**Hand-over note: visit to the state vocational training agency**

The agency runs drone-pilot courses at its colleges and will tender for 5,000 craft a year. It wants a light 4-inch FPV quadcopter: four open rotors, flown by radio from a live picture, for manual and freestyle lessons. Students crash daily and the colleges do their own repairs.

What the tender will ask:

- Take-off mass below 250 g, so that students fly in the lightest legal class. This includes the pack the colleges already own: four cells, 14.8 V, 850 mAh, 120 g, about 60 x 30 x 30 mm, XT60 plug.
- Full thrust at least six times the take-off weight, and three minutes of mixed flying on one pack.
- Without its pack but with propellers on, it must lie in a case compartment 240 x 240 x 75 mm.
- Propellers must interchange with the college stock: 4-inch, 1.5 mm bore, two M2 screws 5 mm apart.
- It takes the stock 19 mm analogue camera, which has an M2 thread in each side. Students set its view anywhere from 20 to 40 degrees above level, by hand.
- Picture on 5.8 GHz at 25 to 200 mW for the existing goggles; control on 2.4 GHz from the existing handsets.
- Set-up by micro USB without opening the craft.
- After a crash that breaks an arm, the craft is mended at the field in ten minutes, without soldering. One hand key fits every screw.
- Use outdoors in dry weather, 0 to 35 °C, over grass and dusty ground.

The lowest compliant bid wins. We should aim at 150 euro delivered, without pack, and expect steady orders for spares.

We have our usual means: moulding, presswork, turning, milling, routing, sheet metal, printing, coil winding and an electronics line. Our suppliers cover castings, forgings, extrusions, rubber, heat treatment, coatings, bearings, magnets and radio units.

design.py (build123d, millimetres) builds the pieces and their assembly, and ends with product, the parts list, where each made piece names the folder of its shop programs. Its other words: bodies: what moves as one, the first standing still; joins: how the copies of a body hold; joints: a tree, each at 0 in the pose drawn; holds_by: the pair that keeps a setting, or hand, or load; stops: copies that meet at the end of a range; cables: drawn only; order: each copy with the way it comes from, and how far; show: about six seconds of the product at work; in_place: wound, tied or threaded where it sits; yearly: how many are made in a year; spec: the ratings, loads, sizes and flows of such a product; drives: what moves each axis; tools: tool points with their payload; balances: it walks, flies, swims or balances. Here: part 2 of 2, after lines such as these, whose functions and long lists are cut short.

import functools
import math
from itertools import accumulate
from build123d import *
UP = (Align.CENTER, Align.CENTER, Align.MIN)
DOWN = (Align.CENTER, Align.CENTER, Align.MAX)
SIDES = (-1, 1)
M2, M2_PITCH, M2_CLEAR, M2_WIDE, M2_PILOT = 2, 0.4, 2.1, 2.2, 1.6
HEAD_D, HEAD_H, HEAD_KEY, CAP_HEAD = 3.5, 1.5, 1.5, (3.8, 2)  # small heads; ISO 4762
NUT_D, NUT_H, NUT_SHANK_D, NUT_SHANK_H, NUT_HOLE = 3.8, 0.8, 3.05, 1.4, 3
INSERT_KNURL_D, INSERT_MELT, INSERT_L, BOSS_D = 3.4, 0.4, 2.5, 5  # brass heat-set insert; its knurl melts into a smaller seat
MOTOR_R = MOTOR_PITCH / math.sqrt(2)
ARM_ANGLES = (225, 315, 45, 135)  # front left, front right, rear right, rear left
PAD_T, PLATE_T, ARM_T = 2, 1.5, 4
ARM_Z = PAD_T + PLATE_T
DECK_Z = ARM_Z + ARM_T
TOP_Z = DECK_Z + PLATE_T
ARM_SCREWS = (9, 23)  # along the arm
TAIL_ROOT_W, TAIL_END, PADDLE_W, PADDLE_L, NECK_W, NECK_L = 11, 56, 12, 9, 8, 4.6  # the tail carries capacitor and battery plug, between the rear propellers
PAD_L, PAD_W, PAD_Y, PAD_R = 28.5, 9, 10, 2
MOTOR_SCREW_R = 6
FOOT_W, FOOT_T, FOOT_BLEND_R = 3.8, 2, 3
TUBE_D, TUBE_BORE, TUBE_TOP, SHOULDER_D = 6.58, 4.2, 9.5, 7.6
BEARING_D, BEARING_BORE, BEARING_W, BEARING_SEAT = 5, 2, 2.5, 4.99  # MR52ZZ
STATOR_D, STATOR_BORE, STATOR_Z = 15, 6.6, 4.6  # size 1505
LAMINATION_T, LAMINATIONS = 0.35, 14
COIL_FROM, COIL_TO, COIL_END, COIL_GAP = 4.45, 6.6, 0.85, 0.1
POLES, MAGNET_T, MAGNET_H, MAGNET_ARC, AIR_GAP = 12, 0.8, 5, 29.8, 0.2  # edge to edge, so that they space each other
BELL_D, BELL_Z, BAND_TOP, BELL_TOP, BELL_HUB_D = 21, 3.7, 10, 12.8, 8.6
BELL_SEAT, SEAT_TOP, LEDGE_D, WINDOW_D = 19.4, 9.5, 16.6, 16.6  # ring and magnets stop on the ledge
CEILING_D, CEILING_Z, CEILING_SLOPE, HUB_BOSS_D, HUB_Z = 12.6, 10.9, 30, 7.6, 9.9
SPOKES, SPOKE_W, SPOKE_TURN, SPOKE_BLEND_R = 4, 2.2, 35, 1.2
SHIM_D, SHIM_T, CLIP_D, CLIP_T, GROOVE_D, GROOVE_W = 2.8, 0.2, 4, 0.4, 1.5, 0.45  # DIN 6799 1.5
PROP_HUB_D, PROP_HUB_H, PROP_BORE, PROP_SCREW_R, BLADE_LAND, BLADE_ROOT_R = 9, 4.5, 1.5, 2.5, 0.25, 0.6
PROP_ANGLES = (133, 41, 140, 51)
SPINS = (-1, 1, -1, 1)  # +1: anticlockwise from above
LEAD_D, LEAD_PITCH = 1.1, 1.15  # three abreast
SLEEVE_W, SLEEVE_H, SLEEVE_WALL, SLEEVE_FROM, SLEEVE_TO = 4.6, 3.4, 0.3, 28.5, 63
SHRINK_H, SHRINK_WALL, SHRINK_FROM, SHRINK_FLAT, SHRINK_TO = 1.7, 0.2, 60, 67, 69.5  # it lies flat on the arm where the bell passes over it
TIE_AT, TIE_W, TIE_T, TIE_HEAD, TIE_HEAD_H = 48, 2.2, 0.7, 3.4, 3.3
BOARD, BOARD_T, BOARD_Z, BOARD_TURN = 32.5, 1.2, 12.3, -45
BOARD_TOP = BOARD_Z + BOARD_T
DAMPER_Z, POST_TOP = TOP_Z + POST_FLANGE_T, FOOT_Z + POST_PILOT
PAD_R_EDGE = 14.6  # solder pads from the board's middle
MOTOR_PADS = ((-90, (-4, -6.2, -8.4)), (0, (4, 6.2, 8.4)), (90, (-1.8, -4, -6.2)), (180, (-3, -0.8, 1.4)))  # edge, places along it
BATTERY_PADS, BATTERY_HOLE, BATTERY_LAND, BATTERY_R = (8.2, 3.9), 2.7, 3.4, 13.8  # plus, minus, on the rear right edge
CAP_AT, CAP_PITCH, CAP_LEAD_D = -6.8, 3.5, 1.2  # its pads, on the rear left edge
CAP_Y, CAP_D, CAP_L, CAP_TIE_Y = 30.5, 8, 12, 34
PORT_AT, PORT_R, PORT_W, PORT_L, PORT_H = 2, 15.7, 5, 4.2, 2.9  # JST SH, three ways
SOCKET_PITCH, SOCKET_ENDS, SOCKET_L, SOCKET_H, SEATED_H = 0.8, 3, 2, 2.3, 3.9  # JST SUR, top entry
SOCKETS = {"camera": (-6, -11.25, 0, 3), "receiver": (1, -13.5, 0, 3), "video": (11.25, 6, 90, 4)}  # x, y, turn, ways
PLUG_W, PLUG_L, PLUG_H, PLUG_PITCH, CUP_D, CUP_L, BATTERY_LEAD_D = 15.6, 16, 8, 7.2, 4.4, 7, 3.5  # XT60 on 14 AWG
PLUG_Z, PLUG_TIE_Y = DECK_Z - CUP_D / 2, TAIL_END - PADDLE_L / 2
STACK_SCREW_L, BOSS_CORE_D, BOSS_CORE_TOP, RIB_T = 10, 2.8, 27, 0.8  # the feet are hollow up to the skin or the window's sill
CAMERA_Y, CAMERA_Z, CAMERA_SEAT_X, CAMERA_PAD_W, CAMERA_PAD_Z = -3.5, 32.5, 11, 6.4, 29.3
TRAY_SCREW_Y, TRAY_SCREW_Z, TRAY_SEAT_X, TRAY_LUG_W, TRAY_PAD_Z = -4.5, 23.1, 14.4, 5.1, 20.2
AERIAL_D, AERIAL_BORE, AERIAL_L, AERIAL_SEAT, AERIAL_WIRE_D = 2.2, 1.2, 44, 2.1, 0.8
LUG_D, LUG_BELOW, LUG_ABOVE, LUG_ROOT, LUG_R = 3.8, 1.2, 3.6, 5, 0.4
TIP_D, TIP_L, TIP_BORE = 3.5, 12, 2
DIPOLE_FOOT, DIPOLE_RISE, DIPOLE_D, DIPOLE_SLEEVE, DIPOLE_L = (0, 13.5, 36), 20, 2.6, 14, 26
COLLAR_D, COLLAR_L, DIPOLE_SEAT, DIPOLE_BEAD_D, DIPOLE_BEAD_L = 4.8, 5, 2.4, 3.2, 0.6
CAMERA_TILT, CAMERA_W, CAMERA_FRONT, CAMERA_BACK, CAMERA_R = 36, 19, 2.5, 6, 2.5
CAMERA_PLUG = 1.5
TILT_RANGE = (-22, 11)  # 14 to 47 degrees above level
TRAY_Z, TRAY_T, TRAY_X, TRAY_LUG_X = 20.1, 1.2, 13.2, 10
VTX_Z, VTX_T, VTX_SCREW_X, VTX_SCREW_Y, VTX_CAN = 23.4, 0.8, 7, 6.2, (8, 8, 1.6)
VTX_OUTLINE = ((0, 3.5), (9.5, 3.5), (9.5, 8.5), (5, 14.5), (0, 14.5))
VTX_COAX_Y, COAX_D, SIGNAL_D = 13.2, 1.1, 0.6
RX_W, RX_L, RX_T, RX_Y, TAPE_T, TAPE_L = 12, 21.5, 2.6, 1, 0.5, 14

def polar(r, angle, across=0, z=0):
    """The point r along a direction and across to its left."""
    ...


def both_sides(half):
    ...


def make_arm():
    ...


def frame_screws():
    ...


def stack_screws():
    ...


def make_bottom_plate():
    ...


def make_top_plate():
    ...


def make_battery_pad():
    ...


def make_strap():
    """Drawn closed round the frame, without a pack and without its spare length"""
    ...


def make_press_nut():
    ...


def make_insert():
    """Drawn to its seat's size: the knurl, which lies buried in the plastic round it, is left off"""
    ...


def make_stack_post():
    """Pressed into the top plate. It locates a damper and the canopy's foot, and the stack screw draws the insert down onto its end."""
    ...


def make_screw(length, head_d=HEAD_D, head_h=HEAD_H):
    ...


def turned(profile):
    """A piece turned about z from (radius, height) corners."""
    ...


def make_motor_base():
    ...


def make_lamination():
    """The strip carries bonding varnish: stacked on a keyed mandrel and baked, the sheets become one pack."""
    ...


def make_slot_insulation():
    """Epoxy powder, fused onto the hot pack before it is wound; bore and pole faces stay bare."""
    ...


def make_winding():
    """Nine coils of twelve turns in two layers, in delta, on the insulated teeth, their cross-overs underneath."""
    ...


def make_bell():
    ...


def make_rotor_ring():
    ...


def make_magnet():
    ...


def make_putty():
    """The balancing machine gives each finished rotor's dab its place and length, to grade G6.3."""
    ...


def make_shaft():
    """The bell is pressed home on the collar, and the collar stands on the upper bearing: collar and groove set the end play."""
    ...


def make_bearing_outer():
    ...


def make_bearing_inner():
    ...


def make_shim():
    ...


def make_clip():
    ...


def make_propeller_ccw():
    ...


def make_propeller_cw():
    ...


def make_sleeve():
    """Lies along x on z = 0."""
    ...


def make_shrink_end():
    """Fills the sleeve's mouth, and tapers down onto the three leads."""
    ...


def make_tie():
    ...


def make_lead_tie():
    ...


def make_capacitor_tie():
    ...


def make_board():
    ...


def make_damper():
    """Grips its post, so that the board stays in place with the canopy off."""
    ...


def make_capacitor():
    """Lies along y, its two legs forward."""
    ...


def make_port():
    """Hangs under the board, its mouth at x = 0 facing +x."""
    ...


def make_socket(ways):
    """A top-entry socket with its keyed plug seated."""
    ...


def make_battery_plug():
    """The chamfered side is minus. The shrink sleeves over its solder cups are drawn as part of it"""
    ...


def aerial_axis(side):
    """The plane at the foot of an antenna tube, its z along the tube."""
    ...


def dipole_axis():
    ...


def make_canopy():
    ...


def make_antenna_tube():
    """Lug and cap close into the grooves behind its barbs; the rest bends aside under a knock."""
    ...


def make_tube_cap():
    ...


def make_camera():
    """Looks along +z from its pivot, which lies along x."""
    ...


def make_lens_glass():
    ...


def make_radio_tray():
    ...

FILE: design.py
def make_transmitter():
    with BuildPart() as unit:
        with BuildSketch():
            Polygon(*both_sides(VTX_OUTLINE), align=None)
            with Locations((-VTX_SCREW_X, VTX_SCREW_Y), (VTX_SCREW_X, VTX_SCREW_Y)):
                Circle(M2_CLEAR / 2, mode=Mode.SUBTRACT)
        extrude(amount=VTX_T)
        with Locations((0, 8, VTX_T)):
            Box(*VTX_CAN, align=UP)
        with Locations((0, VTX_COAX_Y, VTX_T)):
            Cylinder(1, VTX_CAN[2], align=UP)
    return unit.part


def make_receiver():
    with BuildPart() as unit:
        Box(RX_W, RX_L, RX_T, align=DOWN)
        fillet(unit.edges().filter_by(Axis.Y), 0.6)
    return unit.part


def make_tape():
    with BuildPart() as tape:
        Box(RX_W - 2, TAPE_L, TAPE_T, align=DOWN)
    return tape.part


def make_dipole():
    """The bead at its foot catches inside the canopy."""
    r, core = DIPOLE_D / 2, COAX_D / 2
    return turned([(0, 0), (DIPOLE_SEAT / 2, 0), (DIPOLE_BEAD_D / 2, DIPOLE_BEAD_L), (r, DIPOLE_BEAD_L), (r, DIPOLE_SLEEVE), (core, DIPOLE_SLEEVE + 1), (core, DIPOLE_L), (0, DIPOLE_L)])


# ---------------------------------------------------------------- places

MOTOR_XY = [polar(MOTOR_R, a)[:2] for a in ARM_ANGLES]
arm_at = [Location((0, 0, ARM_Z), (0, 0, a)) for a in ARM_ANGLES]
stator_at = [Location((x, y, DECK_Z)) for x, y in MOTOR_XY]
rotor_at = [place * Rot(0, 0, a) for place, a in zip(stator_at, PROP_ANGLES)]
board_at = Location((0, 0, BOARD_Z), (0, 0, BOARD_TURN))
camera_at = Location((0, CAMERA_Y, CAMERA_Z), (90 - CAMERA_TILT, 0, 0))
socket_at = {name: board_at * Pos(x, y, BOARD_T) * Rot(0, 0, turn) for name, (x, y, turn, _) in SOCKETS.items()}
BEARING_Z = (0, TUBE_TOP - BEARING_W)
HEAD_DOWN = Rot(180, 0, 0)

if __name__ == "__main__":
    arm, pad, nut, base, lamination, winding = make_arm(), make_battery_pad(), make_press_nut(), make_motor_base(), make_lamination(), make_winding()
    bell, flux_ring, magnet, shaft, clip = make_bell(), make_rotor_ring(), make_magnet(), make_shaft(), make_clip()
    outer, inner, washer, insulation, putty, post = make_bearing_outer(), make_bearing_inner(), make_shim(), make_slot_insulation(), make_putty(), make_stack_post()
    cw, ccw, sleeve, shrink, tie = make_propeller_cw(), make_propeller_ccw(), make_sleeve(), make_shrink_end(), make_tie()
    damper, port, socket, tube, cap = make_damper(), make_port(), make_socket(3), make_antenna_tube(), make_tube_cap()
    insert, m2x4, m2x7, m2x8, m2x10 = make_insert(), make_screw(4), make_screw(7), make_screw(8), make_screw(STACK_SCREW_L, *CAP_HEAD)
    assembly = Compound(children=[
        Pos(0, 0, PAD_T) * make_bottom_plate(),  # Bottom plate-1
        *[place * arm for place in arm_at],  # Arm
        Pos(0, 0, DECK_Z) * make_top_plate(),  # Top plate-1
        *[Pos(x, y, TOP_Z) * nut for x, y in frame_screws()],  # Press nut
        *[Pos(x, y, TOP_Z) * post for x, y in stack_screws()],  # Stack post
        *[Pos(x, y, PAD_T) * HEAD_DOWN * m2x8 for x, y in frame_screws()],  # Arm screw
        *[Rot(0, 0, a) * Pos(0, PAD_Y, 0) * pad for a in (0, 180)],  # Battery pad
        Pos(0, 0, 0) * make_strap(),  # Battery strap-1
        *[place * base for place in stator_at],  # Motor base
        *[place * Pos(0, 0, STATOR_Z + k * LAMINATION_T) * lamination for place in stator_at for k in range(LAMINATIONS)],  # Lamination
        *[place * Pos(0, 0, STATOR_Z) * insulation for place in stator_at],  # Slot insulation
        *[place * Pos(0, 0, STATOR_Z) * winding for place in stator_at],  # Winding
        *[place * Pos(0, 0, z) * outer for place in stator_at for z in BEARING_Z],  # Bearing outer ring
        *[place * Pos(0, 0, z) * inner for place in rotor_at for z in BEARING_Z],  # Bearing inner ring
        *[place * Pos(polar(MOTOR_SCREW_R, a, z=-ARM_T)) * HEAD_DOWN * m2x7 for place in stator_at for a in (0, 90, 180, 270)],  # Motor screw
        *[place * Rot(0, 0, SPOKE_TURN) * bell for place in rotor_at],  # Bell
        *[place * Pos(0, 0, BELL_Z) * flux_ring for place in rotor_at],  # Rotor ring
        *[place * Pos(0, 0, SEAT_TOP - MAGNET_H) * Rot(0, 0, 360 * k / POLES) * magnet for place in rotor_at for k in range(POLES)],  # Magnet
        *[place * shaft for place in rotor_at],  # Shaft
        *[place * Pos(0, 0, SEAT_TOP - MAGNET_H) * putty for place in rotor_at],  # Balancing putty
        *[place * Pos(0, 0, -SHIM_T) * washer for place in rotor_at],  # Shaft washer
        *[place * Pos(0, 0, -SHIM_T - CLIP_T) * clip for place in rotor_at],  # E-clip
        *[place * Pos(0, 0, BELL_TOP) * cw for place in rotor_at[0::2]],  # Propeller CW
        *[place * Pos(0, 0, BELL_TOP) * ccw for place in rotor_at[1::2]],  # Propeller CCW
        *[place * Pos(side * PROP_SCREW_R, 0, BELL_TOP + PROP_HUB_H) * m2x7 for place in rotor_at for side in SIDES],  # Propeller screw
        *[place * Pos(SLEEVE_FROM, 0, ARM_T) * sleeve for place in arm_at],  # Wire sleeve
        *[place * Pos(SHRINK_FROM, 0, ARM_T) * shrink for place in arm_at],  # Shrink end
        *[place * Pos(TIE_AT, 0, 0) * tie for place in arm_at],  # Cable tie
        board_at * make_board(),  # Controller board-1
        *[Pos(x, y, DAMPER_Z) * damper for x, y in stack_screws()],  # Damper
        Pos(0, CAP_Y, TOP_Z + CAP_D / 2) * make_capacitor(),  # Capacitor-1
        Pos(0, CAP_TIE_Y, DECK_Z) * Rot(0, 0, 90) * make_capacitor_tie(),  # Capacitor tie-1
        *[board_at * Rot(0, 0, edge) * Pos(PORT_R, t, 0) * port for edge, t in ((-90, -PORT_AT), (0, PORT_AT))],  # Spare port
        *[socket_at[name] * socket for name in ("camera", "receiver")],  # Three-way socket
        socket_at["video"] * make_socket(4),  # Four-way socket-1
        Pos(0, TAIL_END, PLUG_Z - PLUG_H / 2) * make_battery_plug(),  # Battery plug-1
        Pos(0, PLUG_TIE_Y, TOP_Z) * Rot(0, 0, 90) * HEAD_DOWN * make_lead_tie(),  # Lead tie-1
        Pos(0, 0, 0) * make_canopy(),  # Canopy-1
        *[Pos(x, y, POST_TOP) * HEAD_DOWN * insert for x, y in stack_screws()],  # Foot insert
        *[Pos(x, y, DECK_Z) * HEAD_DOWN * m2x10 for x, y in stack_screws()],  # Stack screw
        camera_at * make_camera(),  # Camera-1
        camera_at * make_lens_glass(),  # Lens glass-1
        *[Pos(side * CAMERA_SEAT_X, CAMERA_Y, CAMERA_Z) * Rot(0, side * 90, 0) * m2x4 for side in SIDES],  # Camera screw
        Pos(0, 0, 0) * make_radio_tray(),  # Radio tray-1
        *[Pos(side * TRAY_X, TRAY_SCREW_Y, TRAY_SCREW_Z) * Rot(0, side * 90, 0) * insert for side in SIDES],  # Lug insert
        *[Pos(side * VTX_SCREW_X, VTX_SCREW_Y, VTX_Z) * insert for side in SIDES],  # Boss insert
        *[Pos(side * TRAY_SEAT_X, TRAY_SCREW_Y, TRAY_SCREW_Z) * Rot(0, side * 90, 0) * m2x4 for side in SIDES],  # Tray screw
        Pos(0, 0, VTX_Z) * make_transmitter(),  # Video transmitter-1
        *[Pos(side * VTX_SCREW_X, VTX_SCREW_Y, VTX_Z + VTX_T) * m2x4 for side in SIDES],  # Transmitter screw
        Pos(0, RX_Y + 2, TRAY_Z) * make_tape(),  # Foam tape-1
        Pos(0, RX_Y, TRAY_Z - TAPE_T) * make_receiver(),  # Receiver-1
        dipole_axis().location * make_dipole(),  # Video antenna-1
        *[aerial_axis(side).location * tube for side in SIDES],  # Antenna tube
        *[aerial_axis(side).offset(AERIAL_L + 1 - TIP_L).location * cap for side in SIDES],  # Tube cap
    ])


# ---------------------------------------------------------------- the product

def copies(name, per=1, index=None):
    """The names of one motor's or arm's copies, or of the first `per` copies."""
    return [f"{name}-{(index or 0) * per + k + 1}" for k in range(per)]


def thread(male, start, end):
    return {"male": male, "d": M2, "pitch": M2_PITCH, "from": list(start), "to": list(end)}


def screw(length, head="small-head socket screw"):
    """A nylon patch locks every screw; liquid thread lock would craze the propellers. Titanium keeps the craft below 250 g; it is shown with the look of steel."""
    return {"bought": f"{head} M2x{length}, titanium, with nylon lock patch", "finish": "steel", "material": "titanium Ti-6Al-4V", "threads": [thread(True, (0, 0, 0), (0, 0, -length))]}


def bought(name, finish, material, grams, **more):
    return {"bought": name, "finish": finish, "material": material, "grams": grams, **more}


def wire(d, finish, *stations):
    """Stations are (point, direction) on the frame, or (point, direction, body)."""
    return {"d": d, "finish": finish, "through": [[(*body, "frame")[0], list(point), list(Vector(way).normalized())] for point, way, *body in stations]}


def headed(*rows):
    """Stations from x, y, z, the heading from +x, and the rise."""
    return [((x, y, z), polar(1, heading, z=rise)) for x, y, z, heading, rise in rows]


def motor_leads(k):
    """From the coils down to the arm and through the sleeve. In front they swing round the press nut, clear of a USB plug; behind they rise over it."""
    angle, pads = ARM_ANGLES[k], MOTOR_PADS[k][1]
    way = math.copysign(1, pads[1])
    station = lambda r, across, z, aside=0, rise=0: (polar(r, angle, way * across, z), polar(-1, angle, way * aside, rise))
    round_nut = (((25.2, 1.2, 9.8, 1.4, 0), (20.4, 4.3, 12.9, -0.1, 0.9)), ((25.8, 2.4, 10, 1.8, 0.4), (20.5, 5.7, 13, 0.1, 0.9)), ((26.1, 3.4, 9.3, 1.7, 0.1), (20.9, 7.3, 12.8, 0.3, 1)))
    for pad, side, swing in zip(sorted(way * pad for pad in pads), (-1, 0, 1), round_nut):
        across = LEAD_PITCH * side
        past_nut = swing if k < 2 else ((ARM_SCREWS[1], 0.35 * abs(pads[1]) + 1.4 * side, TOP_Z + 3, 0.09 * pad, 0.6),)
        yield wire(LEAD_D, "black rubber",
                   station(MOTOR_R - COIL_FROM - 0.2, across, DECK_Z + STATOR_Z - COIL_END - 0.5, rise=-1.4),
                   station(SHRINK_TO - 0.8, across, DECK_Z + SHRINK_H / 2), station(SHRINK_FLAT, across, DECK_Z + SHRINK_H / 2),
                   *(station(r, across, DECK_Z + SLEEVE_H / 2) for r in (SLEEVE_TO - 1, SLEEVE_FROM + 1.5)), *(station(*row) for row in past_nut),
                   station(PAD_R_EDGE, pad, BOARD_TOP + LEAD_D / 2, 0 if k < 2 else 0.04 * pad, -0.05 if k < 2 else -0.15))


def battery_leads():
    """From the board, down beside the tail and under it to the plug. Their bare ends turn down into the board's holes"""
    ways = (headed((9.4, 22.9, 13.3, 72, -0.45), (8.3, 31.9, 7.7, 124, -0.65), (0.9, 38.9, 4.8, 138, 0.05)),
            headed((13.1, 21, 14.2, 67, -0.35), (13.4, 30.5, 9, 109, -0.6), (6.9, 40, 5, 130, 0)))
    for t, side, colour, way in zip(BATTERY_PADS, SIDES, ("red", "black"), ways):
        yield wire(BATTERY_LEAD_D, f"{colour} rubber", (polar(BATTERY_R, 45, t, BOARD_TOP + BATTERY_LEAD_D / 2), polar(1, 36)), *way,
                   ((side * PLUG_PITCH / 2, TAIL_END - CUP_L, PLUG_Z), (0, 1, 0)))


def capacitor_leads():
    """From their pads round the canopy's tail to the capacitor's legs"""
    ways = (headed((-9.3, 19.5, 14.2, 81, -0.15), (-4.8, 25.2, 13.7, 24, -0.15)), headed((-6.6, 20.7, 13.7, 85, -0.2), (-2.4, 25, 12.7, 10, 0)))
    for side, colour, way in zip(SIDES, ("black", "red"), ways):
        yield wire(CAP_LEAD_D, f"{colour} rubber", (polar(PAD_R_EDGE, 135, CAP_AT - side * CAP_PITCH / 2, BOARD_TOP + CAP_LEAD_D / 2), polar(1, 150, z=0.05)), *way,
                   ((side * CAP_PITCH / 2, CAP_Y - CAP_LEAD_D / 2, TOP_Z + CAP_D / 2), (0, 1, 0)))


def aerial_wires():
    for side in SIDES:
        axis = aerial_axis(side)
        at = lambda s: (axis.origin + axis.z_dir * s, axis.z_dir)
        yield wire(AERIAL_WIRE_D, "black plastic", ((side * 4, RX_Y - RX_L / 2, TRAY_Z - 2), (0, -1, 0)), ((side * 4.4, -16.8, 16), (side * 0.2, -1, -0.8)),
                   ((side * 5.4, -18.9, 12.6), (side * 0.35, -0.3, -1)), ((side * 8.4, -20, 10.6), (side, 0, 0)), ((side * 11.3, -17.8, 15), (0, 0.4, 1)),
                   at(-2 * LUG_BELOW), at(AERIAL_L - 8))


def harness(name, colours, *stations):
    """Wires side by side from a socket; stations are (middle, direction, across) or (middle, direction, across, body)"""
    seat = Plane(socket_at[name]).offset(SEATED_H)
    for k, colour in enumerate(colours):
        shift = (k - (len(colours) - 1) / 2) * SOCKET_PITCH
        yield wire(SIGNAL_D, f"{colour} rubber", *((Vector(at) + Vector(across).normalized() * shift, way, *body)
                                                   for at, way, across, *body in ((seat.origin, seat.z_dir, seat.x_dir), *stations)))


def harnesses():
    """Each has a loop, so that it can be plugged in with the canopy lifted."""
    back, rx_z, vtx_z = Plane(camera_at).offset(-CAMERA_BACK - CAMERA_PLUG), TRAY_Z - TAPE_T - RX_T / 2, VTX_Z + VTX_T
    yield from harness("camera", ("red", "black", "yellow"), ((-11.9, -1, 19.9), (0.1, 1, 0.3), (1, -0.4, 0)), ((-11.7, 2, 24), (0, 0.15, 1), (1, -0.2, 0)),
                       ((-11.4, 3.9, 31), (0.1, 0.3, 1), (1, -0.3, 0)), ((-8.7, 8, 34.6), (0.6, 1, 0), (1, -0.6, 0)), ((-5.6, 10.6, 30.6), (0.3, 0.1, -1), (0.6, -1, 0)),
                       ((-2.4, 7.6, 27), (0.7, -1, -0.1), (-0.8, -0.6, 0)), (back.origin, back.z_dir, (-1, 0, 0), "camera"))
    yield from harness("receiver", ("red", "black", "white"), ((-8.4, -7.6, 19.7), (0.05, 1, 0), (1, -0.5, 0)), ((-8.4, 0, rx_z), (0, 1, 0), (1, 0, 0)),
                       ((-8.4, RX_Y + RX_L / 2, rx_z), (0, 1, 0), (1, 0, 0)), ((-5.3, RX_Y + 14, rx_z), (1, 0, 0), (0, -1, 0)), ((-2.2, RX_Y + RX_L / 2, rx_z), (0, -1, 0), (-1, 0, 0)))
    yield from harness("video", ("red", "black", "yellow", "green"), ((12, -0.8, 19.9), (0, 1, 0.3), (1, 0.5, 0)), ((11.8, 2.2, 24), (0, 0.15, 1), (1, 0.2, 0)),
                       ((11.1, 3.6, 31), (-0.1, 0.25, 1), (1, 0.1, 0)), ((8.8, 7.6, 34.2), (-0.6, 1, 0), (1, 0.2, 0)), ((6, 10.6, 30), (-0.2, 0.2, -1), (1, 0, 0)),
                       ((5.8, 10.8, vtx_z), (0, 0, -1), (1, 0, 0)))


def video_coax():
    """60 mm long and coiled behind the camera: its U.FL plug is pressed on with the tray hanging 20 mm below the rim"""
    coil = headed((0, VTX_COAX_Y, VTX_Z + VTX_T + VTX_CAN[2] + COAX_D / 2, -20, 0.1), (3.3, 7.5, 26.9, -100, 0.2), (0, 4.1, 28.6, -170, 0.5), (-4.9, 8.3, 32, 95, 0.2),
                  (1.5, 14.9, 30.9, -5, -0.2), (8.9, 7.7, 36.6, -125, 1.1), (4.7, 6, 38.8, 180, 0), (0.3, 8.3, 36.8, 115, -0.6))
    return wire(COAX_D, "black plastic", *coil, (DIPOLE_FOOT, dipole_axis().z_dir))


CARBON = {"material": "phenolic laminate", "finish": "#2b2a2c plastic"}
BLUE, BLACK = "#2f7fe0 plastic", "#1b1a1d plastic"
ROTORS = ("front left rotor", "front right rotor", "rear right rotor", "rear left rotor")
PROPELLERS = ("Propeller CW-1", "Propeller CCW-1", "Propeller CW-2", "Propeller CCW-2")
INSERTS = {"Foot insert": (4, "Canopy-1"), "Lug insert": (2, "Radio tray-1"), "Boss insert": (2, "Radio tray-1")}
THRUST, TOP_RPM = 4.4, 33000  # newtons a rotor, at full throttle
FROM_ABOVE, FROM_BELOW = {"from": [0, 0, 1], "travel": 25}, {"from": [0, 0, -1], "travel": 25}


def motor_joins(k):
    one = lambda name: f"{name}-{k + 1}"
    sheets = copies("Lamination", LAMINATIONS, k)
    return [*([sheet, below, "glue"] for below, sheet in zip(sheets, sheets[1:])), *([sheet, one("Motor base"), "glue"] for sheet in sheets),
            [one("Slot insulation"), sheets[-1], "glue"], [one("Winding"), one("Slot insulation"), "tie"],
            *([race, one("Motor base"), "press"] for race in copies("Bearing outer ring", 2, k)),  # lightly, with retaining compound, against the shoulder
            # The shaft slides into the inner rings, which the balls hold, and comes out with the clip off
            *([race, one("Shaft"), "press"] for race in copies("Bearing inner ring", 2, k)),
            [one("Rotor ring"), one("Bell"), "glue"], *([pole, one("Rotor ring"), "glue"] for pole in copies("Magnet", POLES, k)),
            [one("Balancing putty"), one("Rotor ring"), "glue"], [one("Shaft"), one("Bell"), "press"], [one("E-clip"), one("Shaft"), "snap"],
            [one("Shrink end"), one("Wire sleeve"), "glue"],  # it is bonded to the leads, and the stretched braid grips it
            [one("Cable tie"), one("Arm"), "tie"], [one("Cable tie"), one("Wire sleeve"), "tie"]]


def motor_steps(k):
    one = lambda name: [f"{name}-{k + 1}"]
    outers, inners = copies("Bearing outer ring", 2, k), copies("Bearing inner ring", 2, k)
    first, *sheets = copies("Lamination", LAMINATIONS, k)
    stator = [{"put": [first]}, *({"put": [sheet], **FROM_ABOVE} for sheet in sheets),
              {"put": one("Slot insulation"), "in_place": "poured"}, {"put": one("Winding"), "in_place": "wound"}]
    rotor = [{"put": one("Bell")}, {"put": one("Rotor ring"), **FROM_BELOW}, *({"put": copies("Magnet", POLES, k)[pole::2], **FROM_BELOW} for pole in (0, 1)),
             {"put": one("Shaft"), **FROM_BELOW}, {"put": one("Balancing putty"), "in_place": "poured"}]
    return {"group": f"motor {k + 1}", "steps": [
        {"put": one("Motor base")}, {"put": [outers[0], inners[0]], **FROM_BELOW}, {"put": [outers[1], inners[1]], **FROM_ABOVE},
        {"group": f"stator {k + 1}", "steps": stator}, {"put": [f"@stator {k + 1}"], **FROM_ABOVE},
        {"group": f"rotor {k + 1}", "steps": rotor}, {"put": [f"@rotor {k + 1}"], **FROM_ABOVE},
        {"put": one("Shaft washer"), **FROM_BELOW}, {"put": one("E-clip"), "from": list(polar(-1, PROP_ANGLES[k])), "travel": 12}]}


def from_the_sides(name):
    return [{"put": [copy], "from": [side, 0, 0], "travel": 15} for copy, side in zip(copies(name, 2), SIDES)]


product = {
    "name": "4-inch FPV toothpick quadcopter",
    "yearly": 5000,
    "balances": True,
    "pieces": {
        "Bottom plate": {"folder": "bottom_plate", **CARBON},
        "Arm": {"folder": "arm", **CARBON},
        "Top plate": {"folder": "top_plate", **CARBON},
        "Press nut": bought("knurled press nut M2", "stainless steel", "stainless steel 303", 0.1, threads=[thread(False, (0, 0, NUT_H), (0, 0, -NUT_SHANK_H))]),
        "Stack post": {"folder": "stack_post", "material": "brass C360", "finish": "brass"},
        "Arm screw": screw(8),
        "Battery pad": {"folder": "battery_pad", "material": "rubber CR", "finish": "black rubber"},
        "Battery strap": bought("hook-and-loop battery strap 8 x 200", "black fabric", "fabric", 1.5),
        "Motor base": {"folder": "motor_base", "material": "aluminium 7075-T6", "finish": "#19191c anodised aluminium",
                       "threads": [thread(False, polar(MOTOR_SCREW_R, a), polar(MOTOR_SCREW_R, a, z=FOOT_T)) for a in (0, 90, 180, 270)]},
        "Lamination": {"folder": "lamination", "material": "electrical steel M270-35A", "finish": "steel"},
        "Slot insulation": bought("insulating epoxy resin powder, class H", "#2f6b45 plastic", "epoxy resin", 0.1),
        "Winding": bought("enamelled copper wire 0.315 mm, class 200, wound as nine coils for 3600 rpm/V", "copper", "copper", 1.3),
        "Bearing outer ring": bought("ball bearing MR52ZZ 2x5x2.5", "steel", "bearing steel 100Cr6", 0.13),
        "Bearing inner ring": bought("ball bearing MR52ZZ 2x5x2.5", "steel", "bearing steel 100Cr6", 0.06),
        "Motor screw": screw(7),  # stands 1 mm above the foot and 0.75 clear of the coils
        "Bell": {"folder": "bell", "material": "aluminium 7075-T6", "finish": "#12b0e8 anodised aluminium",
                 "threads": [thread(False, polar(r, -SPOKE_TURN, z=BELL_TOP), polar(r, -SPOKE_TURN, z=HUB_Z)) for r in (PROP_SCREW_R, -PROP_SCREW_R)]},
        "Rotor ring": {"folder": "rotor_ring", "material": "mild steel S235", "finish": "nickel"},
        "Magnet": bought(f"arc magnet N52SH {MAGNET_T} x {MAGNET_H} mm, nickel plated", "nickel", "neodymium", 0.125),
        "Shaft": {"folder": "shaft", "material": "stainless steel 420", "finish": "stainless steel"},
        "Balancing putty": bought("two-part epoxy resin balancing putty", "#4fb3c8 plastic", "epoxy resin", 0.015),
        "Shaft washer": bought("shim ring 2 x 2.8 x 0.2", "brass", "brass C260", 0.005),
        "E-clip": {"bought": "DIN6799 1.5"},
        "Propeller CW": {"folder": "propeller_cw", "material": "PC", "finish": "#45434d plastic"},
        "Propeller CCW": {"folder": "propeller_ccw", "material": "PC", "finish": "#45434d plastic"},
        "Propeller screw": screw(7),  # 2.5 mm in the bell's hub
        "Wire sleeve": bought("braided polyester sleeving 4 mm", "#2f7fe0 fabric", "fabric", 0.2),
        "Shrink end": bought("heat-shrink tube 3 mm, adhesive lined", "black rubber", "TPE", 0.03),
        "Cable tie": bought("cable tie 2.2 x 80", "#3d9cf0 plastic", "PA6", 0.09),
        "Controller board": {"folder": "controller_board", "material": "FR4"},
        "Damper": bought("silicone damping grommet, 2.9 mm bore", "#2f6fd0 rubber", "silicone", 0.06),
        "Capacitor": bought("electrolytic capacitor 470 uF 25 V, low ESR", "black plastic", "aluminium", 1.1),
        "Capacitor tie": bought("cable tie 2.2 x 80", "black plastic", "PA6", 0.08),
        "Spare port": bought("JST SH side-entry socket SM03B", "white plastic", "PA6", 0.1),
        "Three-way socket": bought("JST SUR socket BM03B with its plug", "white plastic", "PA6", 0.05),
        "Four-way socket": bought("JST SUR socket BM04B with its plug", "white plastic", "PA6", 0.06),
        "Battery plug": bought("XT60 male plug 14.8 V 60 A", "yellow plastic", "PA6", 3.4),
        "Lead tie": bought("cable tie 2.2 x 80", "black plastic", "PA6", 0.08),
        "Canopy": {"folder": "canopy", "material": "HDPE", "finish": BLACK},
        **{name: {"bought": f"INSERT M2x{INSERT_L}"} for name in INSERTS},
        "Stack screw": screw(STACK_SCREW_L, "socket cap screw"),
        "Camera": bought("FPV camera 19 mm, 1200 TVL, 5 V 0.6 W", "#232226 plastic", "ABS", 7.7,
                         threads=[thread(False, (side * CAMERA_W / 2, 0, 0), (side * (CAMERA_W / 2 - 3.5), 0, 0)) for side in SIDES]),
        "Lens glass": bought("FPV camera 19 mm, 1200 TVL, 5 V 0.6 W", "#0b0610 plastic", "glass", 0.3),
        "Camera screw": screw(4),
        "Radio tray": {"folder": "radio_tray", "material": "PA6", "finish": BLACK},
        "Tray screw": screw(4),

        "Video transmitter": bought("video transmitter 5.8 GHz 25/200 mW, 5 V 1.5 W", "#20242a plastic", "FR4", 1.7),
        "Transmitter screw": screw(4),
        "Foam tape": bought("double-sided foam tape 0.5 mm", "grey foam", "foam", 0.03),
        "Receiver": bought("radio receiver 2.4 GHz in shrink sleeve, two antennas, 5 V 0.15 W", "#26262a plastic", "FR4", 1.6),
        "Video antenna": bought("sleeve dipole 5.8 GHz with 60 mm U.FL lead", "black plastic", "TPE", 0.5),
        "Antenna tube": {"folder": "antenna_tube", "material": "PA6", "finish": BLACK},
        "Tube cap": {"folder": "tube_cap", "material": "TPE", "finish": BLUE},
    },
    "bodies": {
        "frame": ["Bottom plate-1"],
        **{name: [PROPELLERS[k], *copies("Propeller screw", 2, k), *copies("Magnet", POLES, k), *copies("Bearing inner ring", 2, k),
                  *(f"{piece}-{k + 1}" for piece in ("Bell", "Rotor ring", "Shaft", "Balancing putty", "Shaft washer", "E-clip"))] for k, name in enumerate(ROTORS)},
        "camera": ["Camera-1", "Lens glass-1", *copies("Camera screw", 2)],
    },
    "joins": [
        *([part, "Top plate-1", "press"] for part in (*copies("Press nut", 8), *copies("Stack post", 4))),
        *([pad, "Bottom plate-1", "glue"] for pad in copies("Battery pad", 2)),
        ["Battery strap-1", "Top plate-1", "tie"],  # it runs through the slots and closes on itself round the pack
        *(join for k in range(4) for join in motor_joins(k)),
        *([damper, "Controller board-1", "snap"] for damper in copies("Damper", 4)),
        *([part, "Controller board-1", "solder"] for part in (*copies("Spare port", 2), *copies("Three-way socket", 2), "Four-way socket-1")),
        *([tie, part, "tie"] for tie, held in (("Capacitor tie-1", "Capacitor-1"), ("Lead tie-1", "Battery plug-1")) for part in ("Top plate-1", held)),
        *([insert, host, "press"] for name, (count, host) in INSERTS.items() for insert in copies(name, count)),  # pressed in hot, so that the plastic fills their knurls
        ["Foam tape-1", "Radio tray-1", "glue"], ["Receiver-1", "Foam tape-1", "glue"], ["Video antenna-1", "Canopy-1", "press"],
        *([tube, "Canopy-1", "press"] for tube in copies("Antenna tube", 2)),
        *([cap, tube, "press"] for cap, tube in zip(copies("Tube cap", 2), copies("Antenna tube", 2))),
    ],
    "joints": [
        *({"name": name, "type": "hinge", "on": "frame", "moves": name, "at": [*xy, DECK_Z + TUBE_TOP / 2], "axis": [0, 0, spin]} for name, xy, spin in zip(ROTORS, MOTOR_XY, SPINS)),
        {"name": "camera tilt", "type": "hinge", "on": "frame", "moves": "camera", "at": [0, CAMERA_Y, CAMERA_Z], "axis": [-1, 0, 0], "range": list(TILT_RANGE),
         "holds_by": ["Camera-1", "Canopy-1"]},
    ],
    "stops": [{"joint": "camera tilt", "at": end, "between": ["Camera-1", "Canopy-1"]} for end in TILT_RANGE],  # the lens meets the window's sill and its top
    # 3600 rpm/V gives 2.65 mN m per ampere. With 120 g of pack it hovers near 12,300 rpm. The controller limits its output to 90 %, which a full pack under load
    # makes 13 V: 9.2 V of back EMF at 33,000 rpm, and 15 A through 0.13 ohm of hot winding, leads and bridge and as much again for commutation.
    "drives": [{"joint": name, "by": [f"Winding-{k + 1}", f"Rotor ring-{k + 1}"], "rated": 0.02, "peak": 0.04, "speed": TOP_RPM * 6} for k, name in enumerate(ROTORS)],
    "tools": [{"on": "Bottom plate-1", "at": [0, 0, 0], "payload_kg": 0.12}],  # the pack, up to 250 g in all
    # Rails: battery, 14.8 V, 54 A at full throttle, from the XT60 plug by two 14 AWG leads and two 0.5 milliohm shunts side by side, read up to 130 A; the pack is not supplied.
    #   The capacitor lies across it on two short leads.
    #   5 V, 2 A, step-down converter on the board, with a 3 A coil: camera 0.12 A, receiver 0.03 A, video transmitter 0.3 A, LED port, speed controllers' 3.3 V regulator 0.04 A.
    #   4.5 V, through one diode from the 5 V rail and one from USB: the flight controller's 3.3 V, 0.5 A regulator, 0.13 A for processor, sensors, memory and overlay. USB feeds nothing else.
    # Motors: each has its own processor, gate driver and three half bridges, and three 24 AWG leads along its arm; the idle phase tells the rotor's angle.
    # Sensors: gyroscope, accelerometer, current and voltage are on the board. Camera: three wires to its socket, and on through the text overlay.
    # Spare ports: 5 V, ground and one signal each, in the order of all the other sockets. USB: a TVS array guards both data lines at the socket.
    # Receiver: three wires to its socket, two antennas in the tubes. Video transmitter: four wires to its socket, coaxial lead to the dipole.
    # Stop: the pilot's arming switch, or a lost link, shuts all bridges; pulling the plug cuts everything. There are no brakes or fans.
    # Protection: as on all such craft there is no fuse; the output limit keeps plug, bridges and windings to their burst ratings, and after ten seconds falls to the lasting 2.2 N a rotor. A warning shows before the pack runs flat.
    "cables": [*(lead for k in range(4) for lead in motor_leads(k)), *battery_leads(), *capacitor_leads(), *aerial_wires(), *harnesses(), video_coax()],
    "order": [
        {"group": "top plate", "steps": [{"put": ["Top plate-1"]}, {"put": [*copies("Press nut", 8), *copies("Stack post", 4)], **FROM_ABOVE}]},
        {"put": ["Bottom plate-1"]}, *({"put": [arm], **FROM_ABOVE} for arm in copies("Arm", 4)), {"put": ["@top plate"], **FROM_ABOVE}, {"put": copies("Arm screw", 8), **FROM_BELOW},
        {"put": copies("Battery pad", 2), **FROM_BELOW}, {"put": ["Battery strap-1"], "in_place": "threaded"},
        *(step for k in range(4) for step in (motor_steps(k), {"put": [f"@motor {k + 1}"], **FROM_ABOVE}, {"put": copies("Motor screw", 4, k), **FROM_BELOW})),
        {"put": copies("Shrink end", 4), **FROM_ABOVE},  # shrink ends and sleeves are threaded over the leads from their free ends
        *({"put": [f"Wire sleeve-{k + 1}"], "path": [list(polar(-4, a, z=0)), [0, 0, 25]]} for k, a in enumerate(ARM_ANGLES)),
        {"put": copies("Cable tie", 4), "in_place": "tied"},
        {"group": "board", "steps": [{"put": ["Controller board-1"]}, {"put": copies("Spare port", 2), **FROM_BELOW},
                                     {"put": [*copies("Three-way socket", 2), "Four-way socket-1"], **FROM_ABOVE}, {"put": copies("Damper", 4), **FROM_BELOW}]},
        # The leads of plug and capacitor are soldered to the board on the bench, the motors' once it sits on its posts.
        {"put": ["@board"], **FROM_ABOVE}, {"put": ["Battery plug-1"], "from": [0, 1, 0], "travel": 25}, {"put": ["Capacitor-1"], **FROM_ABOVE},
        {"put": ["Lead tie-1", "Capacitor tie-1"], "in_place": "tied"},
        {"group": "pod", "steps": [
            {"put": ["Canopy-1"]}, {"put": copies("Foot insert", 4), **FROM_BELOW},
            {"put": ["Video antenna-1"], "path": [list(dipole_axis().z_dir * -DIPOLE_L), [0, 0, -45]]},  # tip first from inside, up to its bead: its plug is wider than the collar's bore
            {"put": ["Camera-1", "Lens glass-1"], "path": [[0, 2.6, -4], [0, 0, -45]]}, *from_the_sides("Camera screw"),
            {"group": "radios", "steps": [{"put": ["Radio tray-1"]}, *from_the_sides("Lug insert"), {"put": copies("Boss insert", 2), **FROM_ABOVE},
                                          {"put": ["Video transmitter-1"], **FROM_ABOVE}, {"put": copies("Transmitter screw", 2), **FROM_ABOVE},
                                          {"put": ["Foam tape-1"], **FROM_BELOW}, {"put": ["Receiver-1"], **FROM_BELOW}]},
            {"put": ["@radios"], **FROM_BELOW}, *from_the_sides("Tray screw")]},  # the video antenna is plugged in first, with the tray still below the rim
        {"put": ["@pod"], **FROM_ABOVE}, {"put": copies("Stack screw", 4), **FROM_BELOW},
        *({"put": [f"{name}-{k + 1}"], "from": list(aerial_axis(side).z_dir), "travel": 20} for name in ("Antenna tube", "Tube cap") for k, side in enumerate(SIDES)),
        {"put": list(PROPELLERS), **FROM_ABOVE}, {"put": copies("Propeller screw", 8), **FROM_ABOVE},
    ],
    "show": [{"move": {"camera tilt": -15}, "seconds": 0.7}, {"move": {"camera tilt": 6}, "seconds": 0.7},
             {"move": dict.fromkeys(ROTORS, 360), "seconds": 1.2, "steady": True}, {"move": dict.fromkeys(ROTORS, 3600), "seconds": 3.4, "steady": True}],
    "spec": {"grams": 124.6, "volts": 14.8, "loads": [*({"on": bell, "newtons": THRUST, "way": [0, 0, 1]} for bell in copies("Bell", 4)),
                                                      {"on": "Top plate-1", "newtons": 2 * THRUST, "way": [0, 0, -1], "at": [0, 0, TOP_Z]}]},  # full thrust; the pack in its strap takes half
}
